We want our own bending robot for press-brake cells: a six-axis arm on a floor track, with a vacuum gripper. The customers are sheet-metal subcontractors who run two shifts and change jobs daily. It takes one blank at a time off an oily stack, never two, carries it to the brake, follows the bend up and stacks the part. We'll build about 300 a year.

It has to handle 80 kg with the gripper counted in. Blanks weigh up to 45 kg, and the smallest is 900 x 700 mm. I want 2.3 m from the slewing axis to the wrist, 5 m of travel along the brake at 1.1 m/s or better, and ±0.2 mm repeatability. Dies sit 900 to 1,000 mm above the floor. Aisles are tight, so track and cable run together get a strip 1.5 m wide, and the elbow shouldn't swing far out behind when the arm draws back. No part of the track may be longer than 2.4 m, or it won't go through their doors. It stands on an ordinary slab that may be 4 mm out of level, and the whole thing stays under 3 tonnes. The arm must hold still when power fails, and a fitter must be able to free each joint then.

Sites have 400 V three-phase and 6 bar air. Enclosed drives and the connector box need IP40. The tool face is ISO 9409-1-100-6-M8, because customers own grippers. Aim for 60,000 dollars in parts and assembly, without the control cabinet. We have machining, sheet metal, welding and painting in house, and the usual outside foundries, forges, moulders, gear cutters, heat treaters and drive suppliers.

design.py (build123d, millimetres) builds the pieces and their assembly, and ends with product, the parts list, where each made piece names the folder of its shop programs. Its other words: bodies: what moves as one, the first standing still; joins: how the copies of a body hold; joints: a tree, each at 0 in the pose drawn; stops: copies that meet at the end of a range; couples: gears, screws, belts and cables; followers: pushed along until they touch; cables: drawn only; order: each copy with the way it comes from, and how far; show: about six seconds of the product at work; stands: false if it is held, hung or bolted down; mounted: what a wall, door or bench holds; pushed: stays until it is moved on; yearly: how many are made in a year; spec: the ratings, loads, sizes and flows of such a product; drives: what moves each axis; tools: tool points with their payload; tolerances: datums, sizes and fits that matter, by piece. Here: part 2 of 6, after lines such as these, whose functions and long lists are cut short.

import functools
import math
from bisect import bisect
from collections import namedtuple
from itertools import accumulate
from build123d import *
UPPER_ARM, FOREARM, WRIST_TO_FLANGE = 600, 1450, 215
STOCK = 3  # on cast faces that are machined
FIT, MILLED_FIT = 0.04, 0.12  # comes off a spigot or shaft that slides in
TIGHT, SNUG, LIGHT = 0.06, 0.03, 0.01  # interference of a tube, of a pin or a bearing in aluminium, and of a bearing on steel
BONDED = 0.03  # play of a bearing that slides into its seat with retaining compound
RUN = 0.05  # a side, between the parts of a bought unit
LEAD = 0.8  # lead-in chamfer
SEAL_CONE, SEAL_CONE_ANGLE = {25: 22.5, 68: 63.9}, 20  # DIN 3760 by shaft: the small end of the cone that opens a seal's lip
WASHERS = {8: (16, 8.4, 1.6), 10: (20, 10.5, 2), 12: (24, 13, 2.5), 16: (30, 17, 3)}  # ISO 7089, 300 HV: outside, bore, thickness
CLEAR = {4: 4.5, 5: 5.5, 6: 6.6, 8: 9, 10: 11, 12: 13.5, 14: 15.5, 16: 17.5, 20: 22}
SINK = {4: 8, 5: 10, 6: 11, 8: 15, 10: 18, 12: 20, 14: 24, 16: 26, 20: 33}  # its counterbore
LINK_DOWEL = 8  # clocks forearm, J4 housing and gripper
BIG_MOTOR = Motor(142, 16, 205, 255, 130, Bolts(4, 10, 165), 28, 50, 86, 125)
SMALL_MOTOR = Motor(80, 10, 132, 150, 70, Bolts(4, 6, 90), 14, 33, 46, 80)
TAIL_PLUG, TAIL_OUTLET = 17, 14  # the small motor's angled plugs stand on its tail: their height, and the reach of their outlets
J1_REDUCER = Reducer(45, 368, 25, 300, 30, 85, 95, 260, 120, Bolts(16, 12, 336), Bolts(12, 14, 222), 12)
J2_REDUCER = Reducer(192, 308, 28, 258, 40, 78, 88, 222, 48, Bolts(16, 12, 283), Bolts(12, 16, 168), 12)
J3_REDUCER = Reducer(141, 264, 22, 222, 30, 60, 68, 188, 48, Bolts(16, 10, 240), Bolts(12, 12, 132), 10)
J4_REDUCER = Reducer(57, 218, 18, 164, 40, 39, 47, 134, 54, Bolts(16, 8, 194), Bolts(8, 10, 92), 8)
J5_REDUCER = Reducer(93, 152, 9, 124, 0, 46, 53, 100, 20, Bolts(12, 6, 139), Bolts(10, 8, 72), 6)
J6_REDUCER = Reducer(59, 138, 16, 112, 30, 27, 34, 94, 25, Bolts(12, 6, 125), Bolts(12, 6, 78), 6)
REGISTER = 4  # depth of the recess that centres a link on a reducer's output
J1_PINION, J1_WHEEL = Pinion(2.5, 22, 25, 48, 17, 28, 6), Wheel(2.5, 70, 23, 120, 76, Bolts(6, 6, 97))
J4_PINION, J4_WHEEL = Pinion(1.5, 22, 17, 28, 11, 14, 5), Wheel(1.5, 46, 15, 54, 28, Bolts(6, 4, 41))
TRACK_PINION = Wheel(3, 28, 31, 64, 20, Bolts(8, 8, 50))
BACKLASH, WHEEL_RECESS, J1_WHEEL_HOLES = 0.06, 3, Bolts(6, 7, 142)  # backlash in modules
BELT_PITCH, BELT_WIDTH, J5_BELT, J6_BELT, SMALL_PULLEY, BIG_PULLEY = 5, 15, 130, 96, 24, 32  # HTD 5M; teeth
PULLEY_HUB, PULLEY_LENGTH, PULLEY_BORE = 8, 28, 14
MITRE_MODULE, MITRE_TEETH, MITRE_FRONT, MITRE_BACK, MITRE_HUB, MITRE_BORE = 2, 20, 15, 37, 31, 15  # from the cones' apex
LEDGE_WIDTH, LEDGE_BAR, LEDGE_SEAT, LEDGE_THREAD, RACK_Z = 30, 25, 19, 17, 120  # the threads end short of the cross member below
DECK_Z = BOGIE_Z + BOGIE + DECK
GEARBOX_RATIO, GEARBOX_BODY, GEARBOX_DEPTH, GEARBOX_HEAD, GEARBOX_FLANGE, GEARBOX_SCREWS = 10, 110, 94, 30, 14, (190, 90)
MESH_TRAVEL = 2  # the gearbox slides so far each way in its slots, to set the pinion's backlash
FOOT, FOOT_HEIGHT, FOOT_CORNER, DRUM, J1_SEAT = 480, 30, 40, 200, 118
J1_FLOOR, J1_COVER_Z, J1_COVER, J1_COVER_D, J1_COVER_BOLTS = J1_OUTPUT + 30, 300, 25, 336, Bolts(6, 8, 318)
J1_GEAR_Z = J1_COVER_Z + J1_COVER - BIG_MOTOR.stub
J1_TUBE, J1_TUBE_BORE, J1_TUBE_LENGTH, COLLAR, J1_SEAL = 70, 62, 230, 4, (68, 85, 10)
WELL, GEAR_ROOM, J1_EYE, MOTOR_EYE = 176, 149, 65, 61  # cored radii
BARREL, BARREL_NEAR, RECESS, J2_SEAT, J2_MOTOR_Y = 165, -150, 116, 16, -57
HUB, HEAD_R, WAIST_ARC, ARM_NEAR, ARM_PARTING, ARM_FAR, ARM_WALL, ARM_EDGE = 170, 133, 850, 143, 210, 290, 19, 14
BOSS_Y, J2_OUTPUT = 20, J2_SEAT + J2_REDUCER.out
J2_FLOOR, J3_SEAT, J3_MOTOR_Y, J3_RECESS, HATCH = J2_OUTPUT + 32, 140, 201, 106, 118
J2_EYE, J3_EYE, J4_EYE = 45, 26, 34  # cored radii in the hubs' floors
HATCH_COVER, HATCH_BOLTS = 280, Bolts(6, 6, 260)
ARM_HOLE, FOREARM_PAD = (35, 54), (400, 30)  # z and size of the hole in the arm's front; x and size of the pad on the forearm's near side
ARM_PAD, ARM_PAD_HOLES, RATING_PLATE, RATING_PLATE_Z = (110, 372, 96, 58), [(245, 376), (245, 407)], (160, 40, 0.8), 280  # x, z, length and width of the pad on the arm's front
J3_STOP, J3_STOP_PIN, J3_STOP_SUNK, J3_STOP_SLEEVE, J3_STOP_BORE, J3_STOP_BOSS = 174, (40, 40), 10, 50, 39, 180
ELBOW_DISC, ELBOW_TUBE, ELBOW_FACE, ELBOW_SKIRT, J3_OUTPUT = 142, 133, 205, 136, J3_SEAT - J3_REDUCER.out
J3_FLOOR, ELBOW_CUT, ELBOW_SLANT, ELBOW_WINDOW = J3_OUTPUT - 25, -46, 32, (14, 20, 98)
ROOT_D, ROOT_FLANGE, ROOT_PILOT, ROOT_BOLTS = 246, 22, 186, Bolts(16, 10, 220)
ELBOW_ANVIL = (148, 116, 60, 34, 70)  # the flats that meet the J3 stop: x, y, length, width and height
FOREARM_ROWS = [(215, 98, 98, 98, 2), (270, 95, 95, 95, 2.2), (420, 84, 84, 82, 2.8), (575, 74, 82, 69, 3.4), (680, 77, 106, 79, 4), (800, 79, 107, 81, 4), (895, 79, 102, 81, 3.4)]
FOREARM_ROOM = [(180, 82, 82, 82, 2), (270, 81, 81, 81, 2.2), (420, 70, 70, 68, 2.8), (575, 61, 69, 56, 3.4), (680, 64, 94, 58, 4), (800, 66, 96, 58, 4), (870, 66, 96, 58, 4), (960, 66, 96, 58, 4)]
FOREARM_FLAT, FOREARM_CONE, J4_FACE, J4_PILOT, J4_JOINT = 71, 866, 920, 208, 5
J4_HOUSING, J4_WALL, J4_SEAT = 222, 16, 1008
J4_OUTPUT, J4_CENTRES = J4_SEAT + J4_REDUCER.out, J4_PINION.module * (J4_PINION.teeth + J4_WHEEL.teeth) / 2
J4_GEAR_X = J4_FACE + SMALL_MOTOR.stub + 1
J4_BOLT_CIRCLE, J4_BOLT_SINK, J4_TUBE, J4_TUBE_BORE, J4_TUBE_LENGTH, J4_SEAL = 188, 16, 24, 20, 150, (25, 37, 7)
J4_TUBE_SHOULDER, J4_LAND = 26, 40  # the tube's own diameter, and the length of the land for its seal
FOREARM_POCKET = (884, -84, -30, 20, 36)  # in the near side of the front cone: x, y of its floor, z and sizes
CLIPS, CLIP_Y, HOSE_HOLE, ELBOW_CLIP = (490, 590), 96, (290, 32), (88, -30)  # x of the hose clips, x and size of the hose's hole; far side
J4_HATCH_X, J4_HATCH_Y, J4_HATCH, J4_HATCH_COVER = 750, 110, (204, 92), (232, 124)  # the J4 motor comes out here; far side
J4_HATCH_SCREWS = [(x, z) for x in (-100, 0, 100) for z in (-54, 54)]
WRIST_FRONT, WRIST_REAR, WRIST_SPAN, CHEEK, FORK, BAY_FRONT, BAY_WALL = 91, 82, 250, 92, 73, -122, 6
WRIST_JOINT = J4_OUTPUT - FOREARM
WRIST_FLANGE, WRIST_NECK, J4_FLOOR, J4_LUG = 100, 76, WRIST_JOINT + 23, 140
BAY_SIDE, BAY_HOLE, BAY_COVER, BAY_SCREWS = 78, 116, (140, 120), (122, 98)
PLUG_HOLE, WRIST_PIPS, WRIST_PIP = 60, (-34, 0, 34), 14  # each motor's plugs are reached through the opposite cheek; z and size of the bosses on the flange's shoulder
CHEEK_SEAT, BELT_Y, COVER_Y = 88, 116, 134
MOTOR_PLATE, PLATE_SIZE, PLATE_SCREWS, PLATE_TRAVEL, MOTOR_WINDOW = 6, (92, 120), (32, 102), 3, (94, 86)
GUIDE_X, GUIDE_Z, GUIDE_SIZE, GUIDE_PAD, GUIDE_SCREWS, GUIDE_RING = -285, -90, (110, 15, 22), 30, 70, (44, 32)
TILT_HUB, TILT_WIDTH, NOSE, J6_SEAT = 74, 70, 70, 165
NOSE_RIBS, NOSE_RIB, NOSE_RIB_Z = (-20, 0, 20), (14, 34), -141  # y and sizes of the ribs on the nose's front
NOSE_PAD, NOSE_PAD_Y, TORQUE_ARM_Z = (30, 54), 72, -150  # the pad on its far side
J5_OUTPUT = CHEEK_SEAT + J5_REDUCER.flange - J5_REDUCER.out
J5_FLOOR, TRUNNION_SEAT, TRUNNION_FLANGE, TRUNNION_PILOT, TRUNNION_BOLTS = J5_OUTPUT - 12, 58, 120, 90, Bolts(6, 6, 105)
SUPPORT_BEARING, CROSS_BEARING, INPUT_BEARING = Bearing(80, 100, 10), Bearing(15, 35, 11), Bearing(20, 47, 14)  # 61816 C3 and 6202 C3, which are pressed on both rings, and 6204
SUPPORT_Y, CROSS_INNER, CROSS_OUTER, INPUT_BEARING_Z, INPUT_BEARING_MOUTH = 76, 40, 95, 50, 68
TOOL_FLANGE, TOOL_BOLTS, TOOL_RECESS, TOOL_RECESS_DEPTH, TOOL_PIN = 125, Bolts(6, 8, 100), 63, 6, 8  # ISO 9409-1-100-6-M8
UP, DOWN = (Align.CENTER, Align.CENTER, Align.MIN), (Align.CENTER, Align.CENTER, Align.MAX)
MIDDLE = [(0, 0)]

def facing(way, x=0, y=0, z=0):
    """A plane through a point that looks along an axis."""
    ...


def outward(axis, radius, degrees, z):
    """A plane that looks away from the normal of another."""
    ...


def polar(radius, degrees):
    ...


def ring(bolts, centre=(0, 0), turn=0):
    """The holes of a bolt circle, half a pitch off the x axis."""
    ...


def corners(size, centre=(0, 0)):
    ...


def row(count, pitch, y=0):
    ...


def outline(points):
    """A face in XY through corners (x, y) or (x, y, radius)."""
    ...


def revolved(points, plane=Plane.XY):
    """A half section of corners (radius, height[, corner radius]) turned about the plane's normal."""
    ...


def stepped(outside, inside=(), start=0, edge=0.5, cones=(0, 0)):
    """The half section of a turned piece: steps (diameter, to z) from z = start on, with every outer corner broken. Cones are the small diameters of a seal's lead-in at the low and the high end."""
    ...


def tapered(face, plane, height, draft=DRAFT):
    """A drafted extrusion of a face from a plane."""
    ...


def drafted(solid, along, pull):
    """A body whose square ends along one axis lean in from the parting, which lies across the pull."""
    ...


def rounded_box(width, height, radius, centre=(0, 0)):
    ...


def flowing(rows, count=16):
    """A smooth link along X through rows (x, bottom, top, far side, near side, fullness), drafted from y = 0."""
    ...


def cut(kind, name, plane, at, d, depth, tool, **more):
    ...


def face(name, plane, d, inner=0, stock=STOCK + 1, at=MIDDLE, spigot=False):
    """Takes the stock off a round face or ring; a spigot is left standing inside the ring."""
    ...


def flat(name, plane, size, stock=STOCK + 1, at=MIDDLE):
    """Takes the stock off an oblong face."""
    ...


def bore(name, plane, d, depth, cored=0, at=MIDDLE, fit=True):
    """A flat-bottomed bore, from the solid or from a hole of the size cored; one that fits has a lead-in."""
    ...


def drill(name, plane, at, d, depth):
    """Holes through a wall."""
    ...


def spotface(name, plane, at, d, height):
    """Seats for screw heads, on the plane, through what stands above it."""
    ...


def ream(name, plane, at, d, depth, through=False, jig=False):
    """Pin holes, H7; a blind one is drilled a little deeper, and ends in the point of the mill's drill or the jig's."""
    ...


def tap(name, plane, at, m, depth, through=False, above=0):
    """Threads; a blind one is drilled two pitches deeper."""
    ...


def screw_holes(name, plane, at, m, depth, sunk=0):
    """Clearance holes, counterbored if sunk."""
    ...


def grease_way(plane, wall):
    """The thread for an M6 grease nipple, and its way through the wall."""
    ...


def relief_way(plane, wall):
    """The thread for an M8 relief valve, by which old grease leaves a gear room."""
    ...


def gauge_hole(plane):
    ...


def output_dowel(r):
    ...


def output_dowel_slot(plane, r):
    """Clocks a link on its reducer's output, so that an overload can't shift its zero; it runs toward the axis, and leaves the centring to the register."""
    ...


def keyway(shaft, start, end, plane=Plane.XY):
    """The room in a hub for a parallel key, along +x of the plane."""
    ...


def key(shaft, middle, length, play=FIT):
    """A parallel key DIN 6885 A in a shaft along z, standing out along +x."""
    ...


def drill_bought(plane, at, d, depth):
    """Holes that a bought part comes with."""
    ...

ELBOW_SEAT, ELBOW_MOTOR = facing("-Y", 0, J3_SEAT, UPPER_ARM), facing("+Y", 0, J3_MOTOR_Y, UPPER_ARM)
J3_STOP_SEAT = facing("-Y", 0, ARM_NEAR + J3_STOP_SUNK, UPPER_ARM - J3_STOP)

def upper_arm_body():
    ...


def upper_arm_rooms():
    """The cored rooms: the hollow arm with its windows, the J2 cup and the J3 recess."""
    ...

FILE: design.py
def make_upper_arm():
    with BuildPart() as arm:
        add(upper_arm_body())
        add(upper_arm_rooms(), mode=Mode.SUBTRACT)
        face("skirt", facing("-Y", y=BOSS_Y), 2 * BARREL + 4, J2_REDUCER.outside - 10)
        output = facing("-Y", y=J2_OUTPUT - REGISTER)
        face("floor", output, J2_REDUCER.body + 6, 76)
        bore("J2 register", output, J2_REDUCER.carrier, REGISTER, 86)
        output_dowel_slot(output.offset(-REGISTER), J2_REDUCER)
        face("J3 reducer seat", ELBOW_SEAT, 2 * HEAD_R, J3_REDUCER.body - 20)
        bore("J3 reducer bore", ELBOW_SEAT, J3_REDUCER.body, J3_REDUCER.back + 2, J3_REDUCER.body - 2 * STOCK)
        tap("J3 reducer threads", ELBOW_SEAT, ring(J3_REDUCER.case_bolts), 10, 21)
        bore("J3 stop seat", J3_STOP_SEAT.offset(J3_STOP_SUNK), J3_STOP_PIN[0], J3_STOP_SUNK)
        tap("J3 stop thread", J3_STOP_SEAT, MIDDLE, 16, J3_STOP_BOSS - ARM_NEAR - J3_STOP_SUNK, through=True)
        floor = facing("+Y", y=J2_FLOOR)
        spotface("J2 screw seats", floor, ring(J2_REDUCER.output_bolts), SINK[16], 3)
        drill("J2 screw holes", floor, ring(J2_REDUCER.output_bolts), CLEAR[16], J2_FLOOR - J2_OUTPUT)
        face("hatch seat", facing("+Y", y=ARM_FAR), HATCH_COVER + 16, 2 * HATCH - 12)
        tap("hatch threads", facing("+Y", y=ARM_FAR), ring(HATCH_BOLTS), 6, 12)
        face("J3 motor seat", ELBOW_MOTOR, 202, 110)
        bore("J3 motor pilot", ELBOW_MOTOR, BIG_MOTOR.pilot, 24, 2 * MOTOR_EYE)
        tap("J3 motor threads", ELBOW_MOTOR, ring(BIG_MOTOR.bolts), 10, 23, through=True)
        tap("pad threads", facing("+X", ARM_PAD[0] - 0.5), ARM_PAD_HOLES, 8, 14)
        gauge_hole(facing("-Z", 0, J2_OUTPUT - 24, -BARREL))
        gauge_hole(facing("+Z", 0, J3_MOTOR_Y - 11, UPPER_ARM + HEAD_R))
    return arm.part


# ================================================================ elbow
ELBOW_CLIP_SEAT = facing("-Y", ELBOW_CLIP[0], J3_FLOOR - 2, ELBOW_CLIP[1])
ROOT_DOWEL = [(ROOT_BOLTS.circle / 2, 0)]


def elbow_body():
    with BuildPart() as body:
        add(drafted(revolved([(0, -150), (ELBOW_TUBE, -150), (ELBOW_TUBE, 150, 200), (ROOT_D / 2 + 1, ELBOW_FACE + 4.5), (0, ELBOW_FACE + 4.5)], facing("+X")), "+X", "+Z"))
        add(Solid.extrude(facing("-Y", y=200) * outline([(300, 137), (-137, 137, 137), (-137, -137, 137), (300, -137)]), (0, -400, 0)), mode=Mode.INTERSECT)
        side = outline([(10, -160), (0, 0, 400), (10, 160), (500, 160), (500, -160)])  # the slanted, crowned near side
        add(Pos(0, ELBOW_CUT, 0) * Rot(0, 0, -ELBOW_SLANT) * Solid.extrude(Plane.YZ.offset(-450) * side, (900, 0, 0)), mode=Mode.INTERSECT)
        add(drafted(revolved([(0, 0), (ELBOW_DISC, 44, 22), (ELBOW_DISC, ELBOW_SKIRT + 4.5), (0, ELBOW_SKIRT + 4.5)], facing("+Y")), "+Y", "+Z"))
        x, y, length, width, height = ELBOW_ANVIL
        anvil = tapered(rounded_box(length, width, 6, (x, y)), Plane.XY, height)
        add([anvil, anvil.mirror(Plane.XY)])
    return body.part


def elbow_rooms():
    """The cored rooms: the J3 cup, the open side and the cable way to the forearm."""
    skirt, nose, mouth = J3_REDUCER.outside / 2 + 4, J3_REDUCER.body / 2 + 5, ROOT_PILOT / 2 - STOCK
    x, z, radius = ELBOW_WINDOW
    with BuildPart() as room:
        add(drafted(revolved([(0, 60), (112, 60, 25), (112, ELBOW_FACE - 45, 10), (mouth, ELBOW_FACE - 30, 6), (mouth, ELBOW_FACE + 45), (0, ELBOW_FACE + 45)], facing("+X")), "+X", "+Z"))
        add(revolved([(0, J3_FLOOR - 2), (skirt + 18, J3_FLOOR - 2, 20), (skirt + 18, 200), (0, 200)], facing("+Y")), mode=Mode.SUBTRACT)
        with Locations(Pos(0, ELBOW_CUT + 26, 0) * Rot(0, 0, -ELBOW_SLANT) * Pos(0, -200, 0)):
            Box(900, 400, 400, mode=Mode.SUBTRACT)
        rim = outline([(x + radius, 0), (x + radius - 4, z + radius, radius - 5), (x - radius + 4, z + radius, radius - 5), (x - radius, 0), (x - radius + 3, z - radius, radius - z), (x + radius - 3, z - radius, radius - z)])
        window = Solid.extrude(facing("-Y", y=-150) * rim, (0, 300, 0))
        add(split(drafted(window, "+Y", "+Z"), facing("-Y", y=J3_FLOOR - 2), mode=Mode.PRIVATE))
        add(drafted(revolved([(0, J3_FLOOR - 10), (J3_EYE, J3_FLOOR - 10), (J3_EYE, J3_OUTPUT - 10), (38, J3_OUTPUT - 10), (38, J3_OUTPUT + REGISTER + STOCK), (nose, J3_OUTPUT + REGISTER + STOCK), (nose, J3_SEAT - 42, 4), (skirt, J3_SEAT - 38, 4), (skirt, 180), (0, 180)], facing("+Y")), "+Y", "+Z"))
    return room.part.solids()


def make_elbow():
    with BuildPart() as elbow:
        add(elbow_body())
        add(elbow_rooms(), mode=Mode.SUBTRACT)
        face("skirt", facing("+Y", y=ELBOW_SKIRT), 2 * ELBOW_DISC + 10, J3_REDUCER.outside - 10, 5)
        output = facing("+Y", y=J3_OUTPUT + REGISTER)
        face("floor", output, J3_REDUCER.body + 6, 70)
        bore("J3 register", output, J3_REDUCER.carrier, REGISTER, 76)
        output_dowel_slot(output.offset(-REGISTER), J3_REDUCER)
        floor = facing("-Y", y=J3_FLOOR)
        spotface("J3 screw seats", floor, ring(J3_REDUCER.output_bolts), WASHERS[12][0] + 2, 7)
        drill("J3 screw holes", floor, ring(J3_REDUCER.output_bolts), CLEAR[12], J3_OUTPUT - J3_FLOOR)
        tap("conduit clip thread", ELBOW_CLIP_SEAT, MIDDLE, 6, 12)
        front = facing("+X", ELBOW_FACE)
        face("forearm seat", front, ROOT_D + 12, ROOT_PILOT - 20, 5)
        bore("forearm pilot", front, ROOT_PILOT, 8, ROOT_PILOT - 2 * STOCK)
        tap("forearm threads", front, ring(ROOT_BOLTS), 10, 24)
        ream("forearm dowel hole", front, ROOT_DOWEL, LINK_DOWEL, LINK_DOWEL)
        gauge_hole(facing("+Z", 0, J3_OUTPUT + 8, ELBOW_DISC))
    return elbow.part


# ================================================================ forearm and J4 housing
J4_BOLTS = [polar(J4_BOLT_CIRCLE / 2, angle) for angle in range(45, 360, 45)]  # none where the motor lies
J4_DOWEL = polar(J4_BOLT_CIRCLE / 2, 157.5)
CLIP_SEATS, HOSE_SEAT, J4_HATCH_SEAT = [facing("+Y", x, CLIP_Y) for x in CLIPS], facing("+Y", HOSE_HOLE[0], CLIP_Y), facing("+Y", J4_HATCH_X, J4_HATCH_Y)


def forearm_body():
    root = ELBOW_FACE + ROOT_FLANGE
    with BuildPart() as body:
        add(flowing([(x, -h, h, far, near, n) for x, h, far, near, n in FOREARM_ROWS]))
        with Locations((800, -FOREARM_FLAT - 20, 0)):  # the flat on the near side
            Box(500, 40, 200, mode=Mode.SUBTRACT)
        add(drafted(revolved([(0, ELBOW_FACE - 10), (ROOT_D / 2, ELBOW_FACE - 10), (ROOT_D / 2, root + 4), (0, root + 4)], facing("+X")), "+X", "+Y"))
        add(revolved([(0, FOREARM_CONE - 8), (66, FOREARM_CONE - 2), (88, FOREARM_CONE + 4, 10), (J4_HOUSING / 2 - 2, FOREARM_CONE + 24, 10), (J4_HOUSING / 2 - 2, J4_FACE), (J4_HOUSING / 2 - 7, J4_FACE + 6), (0, J4_FACE + 6)], facing("+X")))
        with Locations(*CLIP_SEATS):  # bosses for the hose clips
            Cone(20, 14, 19, align=DOWN)
        add(tapered(rounded_box(J4_HATCH_COVER[0] + 6, J4_HATCH_COVER[1] + 6, 15), J4_HATCH_SEAT.offset(-45), 45 + STOCK, 2))  # the hatch's seat
        with Locations(facing("-Y", FOREARM_PAD[0], -88)):
            Cone(FOREARM_PAD[1] / 2 + 3, FOREARM_PAD[1] / 2, 12, align=DOWN)
        add(tapered(rounded_box(*FOREARM_POCKET[3:], 6), facing("-Y", *FOREARM_POCKET[:3]), 30, -5), mode=Mode.SUBTRACT)
    return body.part


def forearm_rooms():
    """One core from end to end, with a third print in the hatch."""
    with BuildPart() as room:
        add(flowing([(x, -h, h, far, near, n) for x, h, far, near, n in FOREARM_ROOM]))
        add(revolved([(0, 125), (86, 155), (86, ELBOW_FACE + 4), (76, ELBOW_FACE + 20), (0, ELBOW_FACE + 20)], facing("+X")))
        add(revolved([(0, J4_FACE + STOCK), (J4_HOUSING / 2 - 4, J4_FACE + STOCK), (118, J4_FACE + 14), (118, J4_FACE + 45), (0, J4_FACE + 60)], facing("+X")))
        add(tapered(rounded_box(J4_HATCH[0] + 3, J4_HATCH[1] + 3, 12), J4_HATCH_SEAT.offset(-55), 85))
    return room.part.solids()


def make_forearm():
    with BuildPart() as forearm:
        add(forearm_body())
        add(forearm_rooms(), mode=Mode.SUBTRACT)
        face("spigot end", facing("-X", ELBOW_FACE - 6), ROOT_D + 6, 156, 5)
        face("elbow seat", facing("-X", ELBOW_FACE), ROOT_D + 6, ROOT_PILOT - MILLED_FIT, 6, spigot=True)
        seat = ROOT_BOLTS.circle - WASHERS[10][0] - 1
        cut("back", "root screw seats", facing("-X", ELBOW_FACE + ROOT_FLANGE), MIDDLE, seat, 5, revolved([(seat / 2, 0), (ROOT_D, 0), (ROOT_D, -5), (seat / 2, -5)]), rim=ROOT_D)
        drill("root screw holes", facing("-X", ELBOW_FACE), ring(ROOT_BOLTS), CLEAR[10], ROOT_FLANGE)
        ream("root dowel hole", facing("-X", ELBOW_FACE), ROOT_DOWEL, LINK_DOWEL, LINK_DOWEL + 1)
        front = facing("+X", J4_FACE)
        face("J4 housing seat", front, J4_HOUSING + 4, 100, 5)
        face("J4 housing spigot", front.offset(-J4_JOINT - 0.5), J4_HOUSING + 26, J4_PILOT - MILLED_FIT, J4_JOINT + 0.5, spigot=True)
        tap("J4 housing threads", front, J4_BOLTS, 10, 21)
        ream("J4 housing dowel hole", front, [J4_DOWEL], LINK_DOWEL, LINK_DOWEL)
        flat("hatch seat", J4_HATCH_SEAT, (J4_HATCH_COVER[0] + 14, J4_HATCH_COVER[1] + 14))
        tap("hatch threads", J4_HATCH_SEAT, J4_HATCH_SCREWS, 5, 12)
        bore("hose hole", HOSE_SEAT, HOSE_HOLE[1], 22, fit=False)
        for seat in CLIP_SEATS:
            tap("hose clip thread", seat, MIDDLE, 6, 11)
    return forearm.part


J4_HOUSING_SECTION = dict(outside=[(J4_HOUSING, J4_SEAT - J4_FACE)], inside=[(J4_PILOT, 0), (J4_TUBE, J4_WALL), (J4_REDUCER.body, J4_SEAT - J4_FACE)], start=-J4_JOINT)
J4_NIPPLE, J4_RELIEF = (outward(Plane.XY, J4_HOUSING / 2, angle, J4_GEAR_X - J4_FACE - J4_PINION.width / 2) for angle in (0, 292.5))


def make_j4_housing():
    length = J4_SEAT - J4_FACE
    with BuildPart() as housing:
        add(revolved(stepped(**J4_HOUSING_SECTION)))
        rear, front = facing("-Z"), facing("+Z", z=length)
        bore("motor pilot", rear, SMALL_MOTOR.pilot, 4, at=[(J4_CENTRES, 0)])
        bore("pinion hole", rear.offset(-4), 42, J4_WALL - 4 + 19, at=[(J4_CENTRES, 0)], fit=False)
        tap("motor threads", rear, ring(SMALL_MOTOR.bolts, (J4_CENTRES, 0)), 6, 12)
        ream("dowel hole", rear, [(J4_DOWEL[0], -J4_DOWEL[1])], LINK_DOWEL, LINK_DOWEL + 1)
        tap("reducer threads", front, ring(J4_REDUCER.case_bolts), 8, 19)
        screw_holes("forearm screw holes", front, J4_BOLTS, 10, length, J4_BOLT_SINK)
        grease_way(J4_NIPPLE, (J4_HOUSING - J4_REDUCER.body) / 2 + 1)
        relief_way(J4_RELIEF, (J4_HOUSING - J4_REDUCER.body) / 2 + 1)
        gauge_hole(facing("+X", J4_HOUSING / 2, 0, length - 12))
    return housing.part


# ================================================================ wrist
def belt_centres(teeth):
    """The distance between the pulleys of a belt with so many teeth."""
    small, big = (n * BELT_PITCH / (2 * math.pi) for n in (SMALL_PULLEY, BIG_PULLEY))
    distance = teeth * BELT_PITCH / 2
    for _ in range(8):
        a = math.asin((small - big) / distance)
        distance = (teeth * BELT_PITCH - small * (math.pi + 2 * a) - big * (math.pi - 2 * a)) / (2 * math.cos(a))
    return distance


J5_MOTOR_X, J6_MOTOR_X = -belt_centres(J5_BELT), -belt_centres(J6_BELT)
WRIST_SIDES = (("+Y", 1, J5_MOTOR_X), ("-Y", -1, J6_MOTOR_X))
GUIDE_SEAT = facing("-Z", GUIDE_X, 0, GUIDE_Z)
WRIST_TAPER = math.degrees(math.asin((WRIST_FRONT - WRIST_REAR) / WRIST_SPAN))
COVER_HOLES = ([polar(WRIST_FRONT - 7, angle) for angle in (-104, -35, 35, 104)] + [(polar(WRIST_REAR - 7, angle)[0] - WRIST_SPAN, polar(WRIST_REAR - 7, angle)[1]) for angle in (150, 210)]
               + [(x, side * (WRIST_FRONT - 7 + x * (WRIST_FRONT - WRIST_REAR) / WRIST_SPAN)) for x in (-118, -215) for side in (1, -1)])


def wrist_outline(inset=0.0):
    front, rear = (Vector(*polar(r - inset, 90 + WRIST_TAPER)) for r in (WRIST_FRONT, WRIST_REAR))
    rear -= Vector(WRIST_SPAN, 0)
    low = lambda p: Vector(p.X, -p.Y)
    return Face(Wire([Edge.make_three_point_arc(low(front), (WRIST_FRONT - inset, 0), front), Edge.make_line(front, rear),
                      Edge.make_three_point_arc(rear, (inset - WRIST_REAR - WRIST_SPAN, 0), low(rear)), Edge.make_line(low(rear), low(front))]))


def wrist_body():
    side = CHEEK + STOCK
    with BuildPart() as body:
        add(Solid.make_loft([facing("-Y", y=y) * wrist_outline(inset).outer_wire() for y, inset in ((-side, 0), (0, -2.5), (side, 0))], True))
        add(drafted(revolved([(0, WRIST_JOINT - 18.7), (WRIST_FLANGE, WRIST_JOINT - 18.7), (WRIST_FLANGE, WRIST_JOINT + 28, 6), (WRIST_NECK + 2, WRIST_JOINT + 40, 12), (WRIST_NECK, -WRIST_SPAN - 10), (0, -WRIST_SPAN - 10)], facing("+X")), "+X", "+Y"))
        lug = outline([(WRIST_JOINT - 8, 80), (WRIST_JOINT + 26, 80), (WRIST_JOINT + 20, J4_LUG, 9), (WRIST_JOINT - 4, J4_LUG, 9)])  # the J4 zero lug
        add([tapered(lug, Plane.XZ, 14, 4), tapered(lug, Plane.XZ, 14, 4).mirror(Plane.XZ)])
        pad = tapered(rounded_box(GUIDE_SIZE[0] - 10, 22, 5, (GUIDE_X, GUIDE_Z + 8)), Plane.XZ, GUIDE_PAD / 2, 3)  # carries the hose guide
        add([pad, pad.mirror(Plane.XZ)])
        with Locations(*[facing(way, WRIST_JOINT + 30, side * (math.sqrt(WRIST_FLANGE ** 2 - z * z) + 2), z) for way, side, _ in WRIST_SIDES for z in WRIST_PIPS]):
            Cone(WRIST_PIP / 2 + 2, WRIST_PIP / 2, 30, align=DOWN)
    return body.part


def wrist_rooms():
    """The cored rooms: the fork, the motor bay with its windows, and the J4 cup."""
    with BuildPart() as room:
        extrude(facing("-Y", y=BAY_SIDE) * outline([(BAY_FRONT - BAY_WALL, 58, 6), (-150, 76, 10), (-285, 70, 40), (-318, 30, 30), (-318, -30, 30), (-285, -70, 40), (-150, -76, 10), (BAY_FRONT - BAY_WALL, -58, 6)]), 2 * BAY_SIDE, dir=(0, -1, 0))
        add(revolved([(0, WRIST_JOINT - 75), (86, WRIST_JOINT - 45), (86, WRIST_JOINT - REGISTER - STOCK), (J4_EYE, WRIST_JOINT - REGISTER - STOCK), (J4_EYE, J4_FLOOR + 2), (63, J4_FLOOR + 2, 5), (63, -280),
                      (BAY_HOLE / 2, -270), (BAY_HOLE / 2, BAY_FRONT + 10), (0, BAY_FRONT + 10)], facing("+X")))
        fork = lambda s: outline([(BAY_FRONT, 62, 8), (-142 - s, 90), (-142 - s, 120 + s, 8), (120 + s, 120 + s, 8), (120 + s, -120 - s, 8), (-142 - s, -120 - s, 8), (-142 - s, -90), (BAY_FRONT, -62, 8)])
        add(Solid.make_loft([facing("-Y", y=y) * fork(grown).outer_wire() for y, grown in ((-FORK, 0), (0, 2.5), (FORK, 0))], True))
        for way, side, x in WRIST_SIDES:
            add(tapered(rounded_box(MOTOR_WINDOW[0] + 1, MOTOR_WINDOW[1] + 1, 9), facing(way, x, side * (BAY_SIDE - 1)), 45, 1))
            with Locations(facing(way, J5_MOTOR_X + J6_MOTOR_X - x, side * (BAY_SIDE - 1))):
                Cone(PLUG_HOLE / 2, PLUG_HOLE / 2 - 1, 45, align=UP)
            with Locations(facing(way, y=side * (FORK - 5))):
                Cone(J5_REDUCER.body / 2 - 2.5, J5_REDUCER.body / 2 - 4, 55, align=UP)
    return room.part.solids()


def make_wrist_housing():
    with BuildPart() as wrist:
        add(wrist_body())
        add(wrist_rooms(), mode=Mode.SUBTRACT)
        for way, side, x in WRIST_SIDES:
            cheek = facing(way, y=side * CHEEK)
            flat("cover seat", cheek, (WRIST_SPAN + WRIST_FRONT + WRIST_REAR + 10, 2 * WRIST_FRONT + 10), at=[((WRIST_FRONT - WRIST_REAR - WRIST_SPAN) / 2, 0)])
            bore("flange seat", cheek, J5_REDUCER.outside + 1, CHEEK - CHEEK_SEAT, J5_REDUCER.body - 10, fit=False)
            bore("J5 bore", cheek.offset(CHEEK_SEAT - CHEEK), J5_REDUCER.body, CHEEK_SEAT - FORK + 1, J5_REDUCER.body - 8)
            tap("flange threads", cheek.offset(CHEEK_SEAT - CHEEK), ring(J5_REDUCER.case_bolts), 6, CHEEK_SEAT - FORK, through=True)
            tap("motor plate threads", cheek, corners(PLATE_SCREWS, (x, 0)), 6, CHEEK - BAY_SIDE, through=True)
            tap("cover threads", cheek, COVER_HOLES, 5, 11)
        face("skirt", facing("-X", WRIST_JOINT - 15), 2 * WRIST_FLANGE + 16, 160)
        output = facing("-X", WRIST_JOINT - REGISTER)
        face("floor", output, J4_REDUCER.body + 4, 2 * J4_EYE - 6)
        bore("J4 register", output, J4_REDUCER.carrier, REGISTER, 2 * J4_EYE)
        output_dowel_slot(output.offset(-REGISTER), J4_REDUCER)
        seat = J4_REDUCER.output_bolts.circle + WASHERS[10][0] + 2
        cut("behind", "J4 screw seats", facing("-X", J4_FLOOR), MIDDLE, seat, 4, Solid.make_cylinder(seat / 2, 4, Plane.XY.offset(-4)), eye=2 * J4_EYE)
        drill("J4 screw holes", facing("-X", WRIST_JOINT), ring(J4_REDUCER.output_bolts), CLEAR[10], J4_FLOOR - WRIST_JOINT)
        tap("bay cover threads", facing("+X", BAY_FRONT), corners(BAY_SCREWS), 5, BAY_WALL, through=True)
        flat("hose guide seat", GUIDE_SEAT, (GUIDE_SIZE[0] + 10, GUIDE_PAD + 10))
        tap("hose guide threads", GUIDE_SEAT, row(2, GUIDE_SCREWS), 6, 12)
        gauge_hole(facing("+Y", WRIST_JOINT + 8, WRIST_FLANGE))
        gauge_hole(facing("+Z", 0, FORK + 8, WRIST_FRONT + 0.5))
    return wrist.part

def side_cover_body():
    height = COVER_Y - CHEEK
    with BuildPart() as body:
        add(Solid.make_loft([Pos(0, 0, z) * wrist_outline(inset).outer_wire() for z, inset in ((-STOCK, -0.3), (16, 0.7), (height, 26))], True))
        fillet([e for e in body.edges() if e.bounding_box().min.Z > 10 and e.bounding_box().size.Z < 0.01], 7)
    return body.part


def side_cover_rooms():
    return [Solid.make_loft([Pos(0, 0, z) * wrist_outline(inset).outer_wire() for z, inset in ((-25, 14.5), (-STOCK, 13.5), (16, 14.5), (COVER_Y - CHEEK - 6, 30))], True)]


def make_side_cover():
    with BuildPart() as cover:
        add(side_cover_body())
        add(side_cover_rooms(), mode=Mode.SUBTRACT)
        flat("rim", facing("-Z"), (WRIST_SPAN + WRIST_FRONT + WRIST_REAR + 10, 2 * WRIST_FRONT + 10), at=[((WRIST_FRONT - WRIST_REAR - WRIST_SPAN) / 2, 0)])
        spotface("screw seats", facing("+Z", z=16), COVER_HOLES, SINK[5], 16)
        drill("screw holes", facing("+Z", z=16), COVER_HOLES, CLEAR[5], 16)
    return cover.part


# ================================================================ tilt housing
TILT_NEAR, TILT_NOSE, TILT_NIPPLE = facing("-Y", y=-TILT_WIDTH), facing("-Z", z=-J6_SEAT), facing("+Z", 0, -18, TILT_HUB)
TORQUE_ARM_SEAT = facing("+Y", 0, NOSE_PAD_Y, TORQUE_ARM_Z)
TILT_RELIEF, TILT_WALL = facing("-X", -TILT_HUB), 33  # nipple and relief valve both open into the mitre gears' room; the valve stands in the fork


def tilt_body():
    with BuildPart() as body:
        add(drafted(revolved([(0, -TILT_WIDTH - 3.5), (TILT_HUB, -TILT_WIDTH - 3.5), (TILT_HUB, TILT_WIDTH + 3.5), (0, TILT_WIDTH + 3.5)], facing("+Y")), "+Y", "+X"))
        add(drafted(revolved([(0, 0), (NOSE - 8, 0), (NOSE - 3, -118, 8), (NOSE, -126, 8), (NOSE, -J6_SEAT - 3.5), (0, -J6_SEAT - 3.5)]), "+Z", "+X"))
        for y in NOSE_RIBS:
            add(tapered(rounded_box(*NOSE_RIB, 6), facing("+X", NOSE - 16, y, NOSE_RIB_Z), 18 - abs(y) / 10, 4))
        pad = tapered(rounded_box(30, NOSE_PAD[1], 4), facing("+X", 0, NOSE_PAD_Y + STOCK - 15, NOSE_PAD[1] / 2 - J6_SEAT), NOSE_PAD[0] / 2, 2)
        add([pad, pad.mirror(Plane.YZ)])
    return body.part


def tilt_rooms():
    """The cored rooms: the gear room with the J5 cup, and the nose."""
    cup, seat = J5_REDUCER.body / 2 + 3, J6_REDUCER.body / 2 - STOCK
    with BuildPart() as room:
        add(revolved([(0, -125), (42, -110), (42, J5_FLOOR - 2), (16, J5_FLOOR - 2), (16, J5_OUTPUT + REGISTER + STOCK), (cup, J5_OUTPUT + REGISTER + STOCK), (cup, 105), (0, 128)], facing("+Y")))
        add(revolved([(0, -30), (20, -30), (20, -72, 5), (44, -84, 12), (seat, -128, 12), (seat, -J6_SEAT - 35), (0, -J6_SEAT - 54)]))
    return room.part.solids()


def make_tilt_housing():
    with BuildPart() as tilt:
        add(tilt_body())
        add(tilt_rooms(), mode=Mode.SUBTRACT)
        face("near face", TILT_NEAR, 2 * TILT_HUB + 6, 74)
        bore("trunnion seat", TILT_NEAR, TRUNNION_FLANGE + 1, TILT_WIDTH - TRUNNION_SEAT, 84, fit=False)
        seat = facing("-Y", y=-TRUNNION_SEAT)
        bore("trunnion pilot", seat, TRUNNION_PILOT, 8, 84)
        tap("trunnion threads", seat, ring(TRUNNION_BOLTS), 6, 13)
        floor = facing("-Y", y=J5_FLOOR)
        spotface("J5 screw seats", floor, ring(J5_REDUCER.output_bolts), WASHERS[8][0] + 1, TRUNNION_SEAT + J5_FLOOR)
        face("far face", facing("+Y", y=TILT_WIDTH), 2 * TILT_HUB + 6, 116)
        output = facing("+Y", y=J5_OUTPUT + REGISTER)
        face("floor", output, J5_REDUCER.body + 3, 22)
        bore("J5 register", output, J5_REDUCER.carrier, REGISTER, 28)
        output_dowel_slot(output.offset(-REGISTER), J5_REDUCER)
        flat("torque arm seat", facing("+Y", 0, NOSE_PAD_Y, NOSE_PAD[1] / 2 - J6_SEAT), (NOSE_PAD[0] + 14, NOSE_PAD[1] + 14))
        tap("torque arm thread", TORQUE_ARM_SEAT, MIDDLE, 6, 12)
        drill("J5 screw holes", facing("+Y", y=J5_OUTPUT), ring(J5_REDUCER.output_bolts), CLEAR[8], J5_OUTPUT - J5_FLOOR)
        face("J6 reducer seat", TILT_NOSE, 2 * NOSE + 6, J6_REDUCER.body - 20)
        bore("J6 reducer bore", TILT_NOSE, J6_REDUCER.body, J6_REDUCER.back + 2, J6_REDUCER.body - 2 * STOCK)
        bore("input bearing mouth", facing("-Z", z=-INPUT_BEARING_MOUTH - 12), INPUT_BEARING.outside + 7, 12, 40, fit=False)
        bore("input bearing seat", facing("-Z", z=-INPUT_BEARING_MOUTH), INPUT_BEARING.outside + BONDED, 40, 40)
        tap("J6 reducer threads", TILT_NOSE, ring(J6_REDUCER.case_bolts), 6, 16)
        grease_way(TILT_NIPPLE, TILT_WALL)
        relief_way(TILT_RELIEF, TILT_WALL)
        gauge_hole(facing("+X", TILT_HUB, J5_OUTPUT - 6))
        gauge_hole(facing("-X", -NOSE, 0, 10 - J6_SEAT))
    return tilt.part


# ================================================================ bought motors and reducers
def motor_case(m):
    """AC servo motor; z = 0 is the flange's face and the shaft points up."""
    half, pad, journal = m.frame / 2, m.bolts.circle / 2 * math.sqrt(0.5) - 0.95 * m.bolts.m, m.shaft / 2 + 3
    with BuildPart() as case:
        extrude(rounded_box(m.frame, m.frame, m.bolts.m), -m.flange)
        with BuildSketch() as shell:  # the corners are relieved for the screws
            Rectangle(m.frame - 2, m.frame - 2)
            with Locations(*corners((2 * pad + half, 2 * pad + half))):
                RectangleRounded(half, half, 0.8 * m.bolts.m, mode=Mode.SUBTRACT)
        extrude(shell.sketch, -m.body)
        add(revolved([(0, -m.length), (0.68 * half, -m.length, 0.1 * half), (0.72 * half, -m.body), (0, -m.body)]))  # encoder cap
        add(revolved([(0, 0), (m.pilot / 2 - FIT / 2, 0), (m.pilot / 2 - FIT / 2, 2.5), (m.pilot / 2 - 0.5, 3), (0, 3)]))
        for y in (0.28 * half, -0.28 * half):  # keyed sockets: power with brake, and encoder
            if m is BIG_MOTOR:
                add(Solid.make_cylinder(0.19 * half, 0.42 * half, facing("+X", 0.55 * half, y, -(m.body + m.length) / 2)))
            else:
                add([Solid.make_cylinder(0.19 * half, TAIL_PLUG, facing("-Z", 0, y, -m.length)), Solid.make_cylinder(5, TAIL_OUTLET, facing("+X", 0, y, -m.length - TAIL_PLUG / 2))])
        drill_bought(Plane.XY, ring(m.bolts), CLEAR[m.bolts.m], m.flange)
        add(revolved([(0, 3), (journal + RUN, 3), *[(r + (RUN if r == journal else 0.6), z + way * RUN) for r, z, way in motor_inside(m)], (0, 10 - m.length - RUN)]), mode=Mode.SUBTRACT)
    return case.part


def motor_inside(m):
    """The rotor's steps inside the case: magnet drum, brake disc and encoder disc."""
    journal, points = m.shaft / 2 + 3, []
    for radius, top, length in ((m.rotor / 2, -m.flange - 10, m.stack), (0.36 * m.frame, 16 - m.body, 6), (0.2 * m.frame, 16 - m.length, 2)):
        points += [(journal, top, 1), (radius, top, 1), (radius, top - length, -1), (journal, top - length, -1)]
    return points + [(journal, 10 - m.length, -1)]


def motor_rotor(m):
    with BuildPart() as rotor:
        add(revolved([(0, m.stub), (m.shaft / 2 - 0.8, m.stub), (m.shaft / 2 - 0.01, m.stub - 0.8), (m.shaft / 2 - 0.01, 3), (m.shaft / 2 + 3, 3), *[p[:2] for p in motor_inside(m)], (0, 10 - m.length)]))
        add(key(m.shaft, m.stub / 2 + 4, m.stub - 13))
    return rotor.part


def reducer_collar(r):
    """The case's main bearings hold the carrier by this collar: radius, from z, to z."""
    return r.carrier / 2 + (r.body - r.carrier) / 4, 12 - r.back, r.nose - 14


def reducer_case(r):
    """Two-stage cycloidal reducer; the output looks up."""
    body, carrier, (collar, low, high) = r.body / 2 - FIT / 2, r.carrier / 2 + RUN, reducer_collar(r)
    cord, groove = reducer_o_ring_place(r)
    gland = [(body, groove - 0.7 * cord), (body - 0.8 * cord, groove - 0.7 * cord), (body - 0.8 * cord, groove + 0.7 * cord), (body, groove + 0.7 * cord)]
    rear = [(body - LEAD, -r.back), (body, LEAD - r.back), *gland, (body, 0)] if r.back else []
    with BuildPart() as case:
        add(revolved([(r.shaft / 2 + RUN, -r.back), *rear, (r.outside / 2, 0), (r.outside / 2, r.flange), (body, r.flange), *([] if r.back else gland), (body, r.nose - LEAD), (body - LEAD, r.nose),
                      (collar, r.nose), (collar, r.nose - 7), (carrier, r.nose - 7), (carrier, high + RUN), (collar + RUN, high + RUN), (collar + RUN, low - RUN), (carrier, low - RUN),
                      (carrier, 6 - r.back), (r.shaft / 2 + RUN, 6 - r.back)]))
        drill_bought(Plane.XY.offset(r.flange), ring(r.case_bolts), CLEAR[r.case_bolts.m], r.flange)
    return case.part


def reducer_output(r):
    carrier, shaft, (collar, low, high) = r.carrier / 2 - FIT / 2, r.shaft / 2 + RUN, reducer_collar(r)
    with BuildPart() as output:
        add(revolved([(shaft, 7 - r.back), (carrier, 7 - r.back), (carrier, low), (collar, low), (collar, high), (carrier, high), (carrier, r.out - LEAD), (carrier - LEAD, r.out), (shaft, r.out),
                      (shaft, 24 - r.back + RUN), (shaft + 5, 24 - r.back + RUN), (shaft + 5, 14 - r.back - RUN), (shaft, 14 - r.back - RUN)]))
        drill_bought(Plane.XY.offset(r.out), ring(r.output_bolts), r.output_bolts.m, 2.25 * r.output_bolts.m)
        drill_bought(Plane.XY.offset(r.out), output_dowel(r), r.dowel, r.dowel)
    return output.part


def reducer_seal(r):
    """Its lip presses on the carrier."""
    carrier, collar = r.carrier / 2 - FIT / 2, reducer_collar(r)[0]
    with BuildPart() as seal:
        add(revolved([(collar, r.nose - 7), (collar, r.nose), (carrier + 0.6, r.nose), (carrier - 0.3, r.nose - 4.5), (carrier + 1, r.nose - 5), (carrier + 1.8, r.nose - 1.5), (collar - 1.2, r.nose - 1.5), (collar - 1.2, r.nose - 7)]))
    return seal.part


def tube_seal(shaft, outside, width):
    """Radial shaft seal DIN 3760, open toward +z; it turns with a hollow reducer's input, and its lip presses on the cable tube."""
    r, rim = shaft / 2, outside / 2 + 0.1
    with BuildPart() as seal:
        add(revolved([(rim - 0.5, 0), (rim, 1), (rim, width), (rim - 1.5, width), (rim - 1.5, 1.5), (r + 1.8, 1.5), (r + 1, width - 2), (r - 0.3, width - 2.5), (r + 0.6, 0)]))
    return seal.part


def reducer_o_ring_place(r):
    """Cord, and where it lies on the spigot."""
    return 3 if r.body > 150 else 2, -12 if r.back else r.flange + 7


def reducer_o_ring(r):
    cord, z = reducer_o_ring_place(r)
    with BuildPart() as o_ring, Locations((0, 0, z)):
        Torus(r.body / 2 - FIT / 2 - 0.3 * cord, cord / 2)
    return o_ring.part


def reducer_input(r, steps, start, hole=0, keyed=None, motor=None, threads=None, seal=None):
    """The input shaft, with the sun gear's collar: steps (diameter, to z); a key (shaft, z), a bore for a motor's shaft, or threads for a wheel and a seal's seat."""
    with BuildPart() as shaft:
        add(revolved(stepped(steps, [(hole, steps[-1][1])], start, 0.4)))
        add(revolved([(r.shaft / 2 - 1, 14 - r.back), (r.shaft / 2 + 4.5, 14 - r.back), (r.shaft / 2 + 4.5, 24 - r.back), (r.shaft / 2 - 1, 24 - r.back)]))
        if keyed:
            add(key(*keyed, 16))
        if motor is not None:
            add([Solid.make_cylinder(BIG_MOTOR.shaft / 2, BIG_MOTOR.stub + 2, Plane.XY.offset(motor)), keyway(BIG_MOTOR.shaft, motor, motor + BIG_MOTOR.stub + 2)], mode=Mode.SUBTRACT)
        if threads:
            drill_bought(threads[0], ring(threads[1]), threads[1].m, 2.5 * threads[1].m)
            drill_bought(Plane.XY.offset(steps[-1][1]), MIDDLE, *seal[1:])
    return shaft.part


J1_INPUT_END, J4_INPUT_END = J1_GEAR_Z + WHEEL_RECESS - J1_SEAT, J4_GEAR_X - WHEEL_RECESS - J4_SEAT
J5_PULLEY = BELT_Y - PULLEY_HUB - (PULLEY_LENGTH - PULLEY_HUB) / 2  # y of the pulleys' hub ends


def make_j1_input():
    return reducer_input(J1_REDUCER, [(J1_REDUCER.shaft - FIT, J1_INPUT_END)], 2 - J1_REDUCER.back, J1_TUBE + 4, threads=(facing("+Z", z=J1_INPUT_END), J1_WHEEL.bolts), seal=J1_SEAL)


def make_j2_input():
    return reducer_input(J2_REDUCER, [(J2_REDUCER.shaft, J2_REDUCER.nose)], J2_MOTOR_Y - J2_SEAT + 8, motor=J2_MOTOR_Y - J2_SEAT)


def make_j3_input():
    return reducer_input(J3_REDUCER, [(J3_REDUCER.shaft, J3_REDUCER.nose)], J3_SEAT - J3_MOTOR_Y + 8, motor=J3_SEAT - J3_MOTOR_Y)


def make_j4_input():
    return reducer_input(J4_REDUCER, [(J4_REDUCER.shaft - FIT, J4_REDUCER.nose)], J4_INPUT_END, J4_TUBE + 3, threads=(facing("-Z", z=J4_INPUT_END), J4_WHEEL.bolts), seal=J4_SEAL)


def make_j5_input():
    hub = CHEEK_SEAT + J5_REDUCER.flange - J5_PULLEY
    return reducer_input(J5_REDUCER, [(PULLEY_BORE - 0.02, hub), (J5_REDUCER.shaft, J5_REDUCER.nose)], hub - PULLEY_LENGTH, keyed=(PULLEY_BORE, hub - PULLEY_LENGTH / 2))


def make_j6_input():
    gear, seat = MITRE_BACK - J6_SEAT, INPUT_BEARING_Z + INPUT_BEARING.width - J6_SEAT
    return reducer_input(J6_REDUCER, [(MITRE_BORE - 0.02, gear), (INPUT_BEARING.bore + LIGHT, seat), (J6_REDUCER.shaft, J6_REDUCER.nose)], MITRE_FRONT + 1 - J6_SEAT, keyed=(MITRE_BORE, gear - 10))


def make_gearbox_case():
    """Planetary gearbox of the track drive; z = 0 is the deck, and the output points down."""
    with BuildPart() as case:
        extrude(rounded_box(GEARBOX_SCREWS[0] + 30, BIG_MOTOR.frame - 6, 14), GEARBOX_FLANGE)
        extrude(rounded_box(BIG_MOTOR.frame, BIG_MOTOR.frame - 2, 10), GEARBOX_HEAD)
        add(revolved(stepped([(GEARBOX_BODY - FIT, 1)], start=-GEARBOX_DEPTH, edge=LEAD)))
        add(revolved([(0, GEARBOX_HEAD), (BIG_MOTOR.pilot / 2, GEARBOX_HEAD), (BIG_MOTOR.pilot / 2, GEARBOX_HEAD - 4), (24 + RUN, GEARBOX_HEAD - 4), (24 + RUN, -28 + RUN), (45.5, -28 + RUN), (45.5, -66 - RUN),
                      (20 + RUN, -66 - RUN), (20 + RUN, -GEARBOX_DEPTH), (0, -GEARBOX_DEPTH)]), mode=Mode.SUBTRACT)
        with BuildSketch(), Locations(*corners(GEARBOX_SCREWS)):
            SlotCenterToCenter(2 * MESH_TRAVEL, CLEAR[12], rotation=90)
        extrude(amount=GEARBOX_FLANGE, mode=Mode.SUBTRACT)
        drill_bought(Plane.XY.offset(GEARBOX_HEAD), ring(BIG_MOTOR.bolts), 10, 20)
    return case.part


def make_gearbox_input():
    with BuildPart() as shaft:
        add(revolved(stepped([(70, -28), (48, GEARBOX_HEAD - 8)], start=-38, edge=0)))
        add([Solid.make_cylinder(BIG_MOTOR.shaft / 2, 60, Plane.XY.offset(GEARBOX_HEAD - BIG_MOTOR.stub - 2)), keyway(BIG_MOTOR.shaft, GEARBOX_HEAD - BIG_MOTOR.stub - 2, GEARBOX_HEAD)], mode=Mode.SUBTRACT)
    return shaft.part


GEARBOX_NOSE = facing("-Z", z=RACK_Z - 1 + TRACK_PINION.width - WHEEL_RECESS - DECK_Z)


def make_gearbox_output():
    with BuildPart() as shaft:
        add(revolved(stepped([(TRACK_PINION.seat - FIT, -GEARBOX_DEPTH - 1), (40, -66), (90, -38 - RUN)], start=GEARBOX_NOSE.origin.Z, edge=0.3)))
        drill_bought(GEARBOX_NOSE, ring(TRACK_PINION.bolts), TRACK_PINION.bolts.m, 2.5 * TRACK_PINION.bolts.m)
    return shaft.part


# ================================================================ gears, belts and bearings
def flank(module, teeth, backlash):
    """Radius and half the tooth's angle, at the root, the start of the involute, half way up and the tip."""
    pitch = module * teeth / 2
    base, root, tip = pitch * math.cos(math.radians(20)), pitch - 1.25 * module, pitch + module
    involute = lambda r: math.tan(a := math.acos(min(base / r, 1))) - a
    half = lambda r: math.degrees((math.pi / 2 - backlash) * module / (2 * pitch) + involute(pitch) - involute(r))
    return [(r, half(r)) for r in (root, max(base, root), pitch, tip)]


def gear_face(module, teeth):
    """Involute teeth, 20 degrees; a tooth stands on +x."""
    (root, foot), *curve = flank(module, teeth, BACKLASH)
    edges, step = [], 360 / teeth
    for k in range(teeth):
        rise, fall = ([polar(r, k * step + side * a) for r, a in curve] for side in (-1, 1))
        start, end = polar(root, k * step - foot), polar(root, k * step + foot)
        edges += [Edge.make_line(start, rise[0])] if curve[0][0] > root else []
        edges += [Edge.make_three_point_arc(*rise), Edge.make_three_point_arc(rise[-1], polar(curve[-1][0], k * step), fall[-1]), Edge.make_three_point_arc(*fall[::-1])]
        edges += [Edge.make_line(fall[0], end)] if curve[0][0] > root else []
        edges.append(Edge.make_three_point_arc(end, polar(root, (k + 0.5) * step), polar(root, (k + 1) * step - foot)))
    return Face(Wire(edges))


def pinion_section(p):
    return dict(outside=[(p.module * (p.teeth + 2), p.width), (p.hub, p.width + p.hub_length)], inside=[(p.bore, p.width + p.hub_length)])


def wheel_section(w):
    return dict(outside=[(w.module * (w.teeth + 2), w.width)], inside=[(w.seat, WHEEL_RECESS), (w.bore, w.width)])


def toothed(gear, shape):
    with BuildPart() as blank:
        add(revolved(stepped(**shape)))
        Cylinder(gear.module * (gear.teeth + 4) / 2, gear.width, align=UP, mode=Mode.SUBTRACT)
        add(Solid.extrude(gear_face(gear.module, gear.teeth), (0, 0, gear.width)) & revolved(stepped(**{**shape, "outside": [(shape["outside"][0][0] + 0.002, gear.width), *shape["outside"][1:]]})))
    return blank.part


def set_screw_seat(p):
    return facing("+Y", 0, p.hub / 2, p.width + p.hub_length / 2)


def pinion(p):
    with BuildPart() as gear:
        add(toothed(p, pinion_section(p)))
        add(keyway(p.bore, 0, p.width + p.hub_length), mode=Mode.SUBTRACT)
        tap("set screw thread", set_screw_seat(p), MIDDLE, p.set_screw, (p.hub - p.bore) / 2 + 1.5, through=True)
    return gear.part


def wheel(w):
    with BuildPart() as gear:
        add(toothed(w, wheel_section(w)))
        screw_holes("screw holes", facing("+Z", z=w.width), ring(w.bolts), w.bolts.m, w.width - WHEEL_RECESS, w.bolts.m + 0.5)
        if w is J1_WHEEL:
            drill("grease holes", facing("+Z", z=w.width), ring(J1_WHEEL_HOLES), J1_WHEEL_HOLES.m, w.width)
    return gear.part


def make_j1_pinion():
    return pinion(J1_PINION)


def make_j4_pinion():
    return pinion(J4_PINION)


def make_track_pinion():
    return wheel(TRACK_PINION)


def make_j1_wheel():
    return wheel(J1_WHEEL)


def make_j4_wheel():
    return wheel(J4_WHEEL)


MITRE_SCREW = facing("+Y", 0, MITRE_HUB / 2, MITRE_BACK - 5)


def make_mitre_gear():
    """Straight mitre gear; the cone's apex is the origin and the hub points up."""
    pitch, s = MITRE_MODULE * MITRE_TEETH / 2, math.sqrt(0.5)
    cone = pitch / s
    toe = 1 - 4.5 * MITRE_MODULE / cone
    heel = lambda height, scale=1: ((pitch + height * s) * scale, (pitch - height * s) * scale)
    teeth = flank(MITRE_MODULE, MITRE_TEETH / s, 0.14)
    gap = [(r * math.sin(t := math.radians(180 * s / MITRE_TEETH - a)), r * math.cos(t) - cone) for r, a in teeth]
    gap.append((gap[-1][0] + 0.3, gap[-1][1] + 0.6))
    corners_of = lambda scale: [(heel(h, scale)[0], side * u * scale, heel(h, scale)[1]) for side, order in ((1, gap), (-1, gap[::-1])) for u, h in order]
    with BuildPart() as gear:
        add(revolved([(MITRE_BORE / 2, MITRE_FRONT), (heel(-1.5 * MITRE_MODULE, toe)[0], MITRE_FRONT), heel(0.95 * MITRE_MODULE, toe), heel(0.95 * MITRE_MODULE), (MITRE_HUB / 2, 2 * pitch - MITRE_HUB / 2),
                      (MITRE_HUB / 2, MITRE_BACK), (MITRE_BORE / 2, MITRE_BACK)]))
        groove = Solid.make_loft([Wire.make_polygon(corners_of(scale)) for scale in (toe - 0.1, 1.05)], True)
        add([Rot(0, 0, (k + 0.5) * 360 / MITRE_TEETH) * groove for k in range(MITRE_TEETH)], mode=Mode.SUBTRACT)
        add(keyway(MITRE_BORE, 0, MITRE_BACK), mode=Mode.SUBTRACT)
        drill_bought(MITRE_SCREW, MIDDLE, 5, MITRE_HUB / 2)
    return gear.part


def pulley_screw(teeth):
    return facing("+Y", 0, teeth * BELT_PITCH / (2 * math.pi) - 4, PULLEY_HUB / 2)


def pulley(teeth):
    """HTD 5M pulley; the hub's end is at z = 0, and a groove lies on +x. Only the small one has flanges, so that the belt slides onto the big one."""
    tip, lip = teeth * BELT_PITCH / (2 * math.pi) - 0.572, 1.5 * (teeth == SMALL_PULLEY)
    rim = [(2 * tip + 5, PULLEY_HUB + lip), (2 * tip, PULLEY_LENGTH - lip), (2 * tip + 5, PULLEY_LENGTH)] if lip else [(2 * tip, PULLEY_LENGTH)]
    with BuildPart() as part:
        add(revolved(stepped([(2 * pulley_screw(teeth).origin.Y, PULLEY_HUB), *rim], [(PULLEY_BORE, PULLEY_LENGTH)], edge=0)))
        groove = Solid.extrude(Pos(tip, 0, PULLEY_HUB + lip) * outline([(0.3, 1.9), (-2.2, 1.5, 1.4), (-2.2, -1.5, 1.4), (0.3, -1.9)]), (0, 0, PULLEY_LENGTH - PULLEY_HUB - 2 * lip))
        add([Rot(0, 0, k * 360 / teeth) * groove for k in range(teeth)], mode=Mode.SUBTRACT)
        add(keyway(PULLEY_BORE, 0, PULLEY_LENGTH), mode=Mode.SUBTRACT)
        drill_bought(pulley_screw(teeth), MIDDLE, 5, pulley_screw(teeth).origin.Y)
    return part.part


def belt_way(teeth, s, out=0.0):
    """The point that lies s along a belt, clockwise from the top of the small pulley; the big one is the origin, and the small one lies toward -x."""
    small, big = (n * BELT_PITCH / (2 * math.pi) for n in (SMALL_PULLEY, BIG_PULLEY))
    centres = belt_centres(teeth)
    a = math.asin((small - big) / centres)
    run, wrap = centres * math.cos(a), big * (math.pi - 2 * a)
    if s < run:
        return (small + out) * math.sin(a) + s * math.cos(a) - centres, (small + out) * math.cos(a) - s * math.sin(a)
    if s < run + wrap:
        return polar(big + out, math.degrees(math.pi / 2 - a - (s - run) / big))
    if s < 2 * run + wrap:
        return (big + out) * math.sin(a) - (s - run - wrap) * math.cos(a), -(big + out) * math.cos(a) - (s - run - wrap) * math.sin(a)
    x, y = polar(small + out, math.degrees(a - math.pi / 2 - (s - 2 * run - wrap) / small))
    return x - centres, y


def belt_phases(teeth):
    """How far the small and the big pulley are turned, so that their grooves take the belt's teeth."""
    (x, y), (u, v) = belt_way(teeth, (teeth - 0.5) * BELT_PITCH), belt_way(teeth, (belt_centres(teeth) // BELT_PITCH + 4.5) * BELT_PITCH)
    return math.degrees(math.atan2(y, x + belt_centres(teeth))) % (360 / SMALL_PULLEY), math.degrees(math.atan2(v, u)) % (360 / BIG_PULLEY)


def belt(teeth):
    tooth, back = ((-1.7, 0.58), (-1.3, 1.6), (-0.6, 2.5), (0.6, 2.5), (1.3, 1.6), (1.7, 0.58)), 1.17
    small, big = (n * BELT_PITCH / (2 * math.pi) + back for n in (SMALL_PULLEY, BIG_PULLEY))
    centres, a = belt_centres(teeth), Vector(*belt_way(teeth, 0, back))
    b, low = Vector(a.X + centres, a.Y) * (big / small), lambda p: Vector(p.X, -p.Y)
    outside = Wire([Edge.make_line(a, b), Edge.make_three_point_arc(b, (big, 0), low(b)), Edge.make_line(low(b), low(a)), Edge.make_three_point_arc(low(a), (-centres - small, 0), a)])
    inside = Wire.make_polygon([belt_way(teeth, (k + 0.5) * BELT_PITCH + u, -depth) for k in range(teeth) for u, depth in tooth])
    with BuildPart() as part:
        extrude(Face(outside, [inside]), BELT_WIDTH / 2, both=True)
    return part.part


def bearing_ring(b, outer):
    """One ring of a sealed ball bearing, standing on z = 0; the outer one includes the balls."""
    split = b.bore + 0.32 * (b.outside - b.bore)
    with BuildPart() as part:
        add(revolved(stepped([(b.outside if outer else split, b.width)], [(split if outer else b.bore, b.width)], edge=0.3)))
    return part.part


# ================================================================ small made pieces of the arm
# Each cable tube is induction-hardened and ground without lead where its seal runs; its free end enters the seal against the lip, on a cone.
J1_SEAL_Z, J4_SEAL_Z = J1_SEAT + J1_INPUT_END - J1_SEAL[2] / 2 - J1_COVER_Z - J1_COVER, J4_SEAT + J4_REDUCER.nose - J4_SEAL[2] / 2 - J4_FACE
J1_TUBE_SECTION = dict(outside=[(J1_SEAL[0], -J1_COVER - 1), (J1_TUBE + TIGHT, 0), (J1_TUBE + 2 * COLLAR, COLLAR)], inside=[(J1_TUBE_BORE, COLLAR)], start=-J1_TUBE_LENGTH,
                       cones=(SEAL_CONE[J1_SEAL[0]], 0))
J4_TUBE_SECTION = dict(outside=[(J4_TUBE + TIGHT, J4_WALL), (J4_TUBE_SHOULDER, J4_TUBE_LENGTH - J4_LAND), (J4_SEAL[0], J4_TUBE_LENGTH)], inside=[(J4_TUBE_BORE, J4_TUBE_LENGTH)], edge=0.4,
                       cones=(0, SEAL_CONE[J4_SEAL[0]]))
TRUNNION_SECTION = dict(outside=[(50, TRUNNION_SEAT - 6), (TRUNNION_PILOT - FIT, TRUNNION_SEAT), (TRUNNION_FLANGE, TILT_WIDTH), (SUPPORT_BEARING.bore + 5, SUPPORT_Y),
                                 (SUPPORT_BEARING.bore + LIGHT, SUPPORT_Y + SUPPORT_BEARING.width + 1), (56, CROSS_OUTER)],
                        inside=[(CROSS_BEARING.outside - LIGHT, CROSS_INNER + CROSS_BEARING.width), (30, CROSS_OUTER - CROSS_BEARING.width), (CROSS_BEARING.outside - LIGHT, CROSS_OUTER)], start=CROSS_INNER)
CAP_SECTION = dict(outside=[(J5_REDUCER.body - 2 * FIT, CHEEK_SEAT), (J5_REDUCER.outside, CHEEK_SEAT + J5_REDUCER.flange)],
                   inside=[(SUPPORT_BEARING.outside - SNUG, SUPPORT_Y + SUPPORT_BEARING.width), (93, CHEEK_SEAT + J5_REDUCER.flange)], start=FORK + 1)
CROSS_SHAFT_SECTION = dict(outside=[(MITRE_BORE - 0.02, MITRE_BACK), (19, CROSS_INNER), (CROSS_BEARING.bore + LIGHT, J5_PULLEY), (PULLEY_BORE - 0.02, J5_PULLEY + PULLEY_LENGTH)], start=MITRE_FRONT + 1, edge=0.3)
CROSS_KEYS, KEY_LENGTH = ((MITRE_BORE, MITRE_BACK - 10), (PULLEY_BORE, J5_PULLEY + PULLEY_LENGTH / 2)), 16
J3_STOP_SECTION = dict(outside=[(J3_STOP_PIN[0] - FIT, J3_STOP_PIN[1])], inside=[(CLEAR[16], J3_STOP_PIN[1] - 17), (SINK[16], J3_STOP_PIN[1])])
TOOL_FLANGE_HEIGHT = WRIST_TO_FLANGE - J6_SEAT - J6_REDUCER.out + REGISTER
TOOL_FLANGE_SECTION = dict(outside=[(TOOL_FLANGE, TOOL_FLANGE_HEIGHT)], inside=[(TOOL_RECESS, TOOL_RECESS_DEPTH), (30, TOOL_FLANGE_HEIGHT - REGISTER), (J6_REDUCER.carrier, TOOL_FLANGE_HEIGHT)])
TOOL_PIN_AT, TOOL_SINK = [(TOOL_BOLTS.circle / 2, 0)], 7


def turned(shape):
    with BuildPart() as part:
        add(revolved(stepped(**shape)))
    return part.part


def make_j1_tube():
    return turned(J1_TUBE_SECTION)
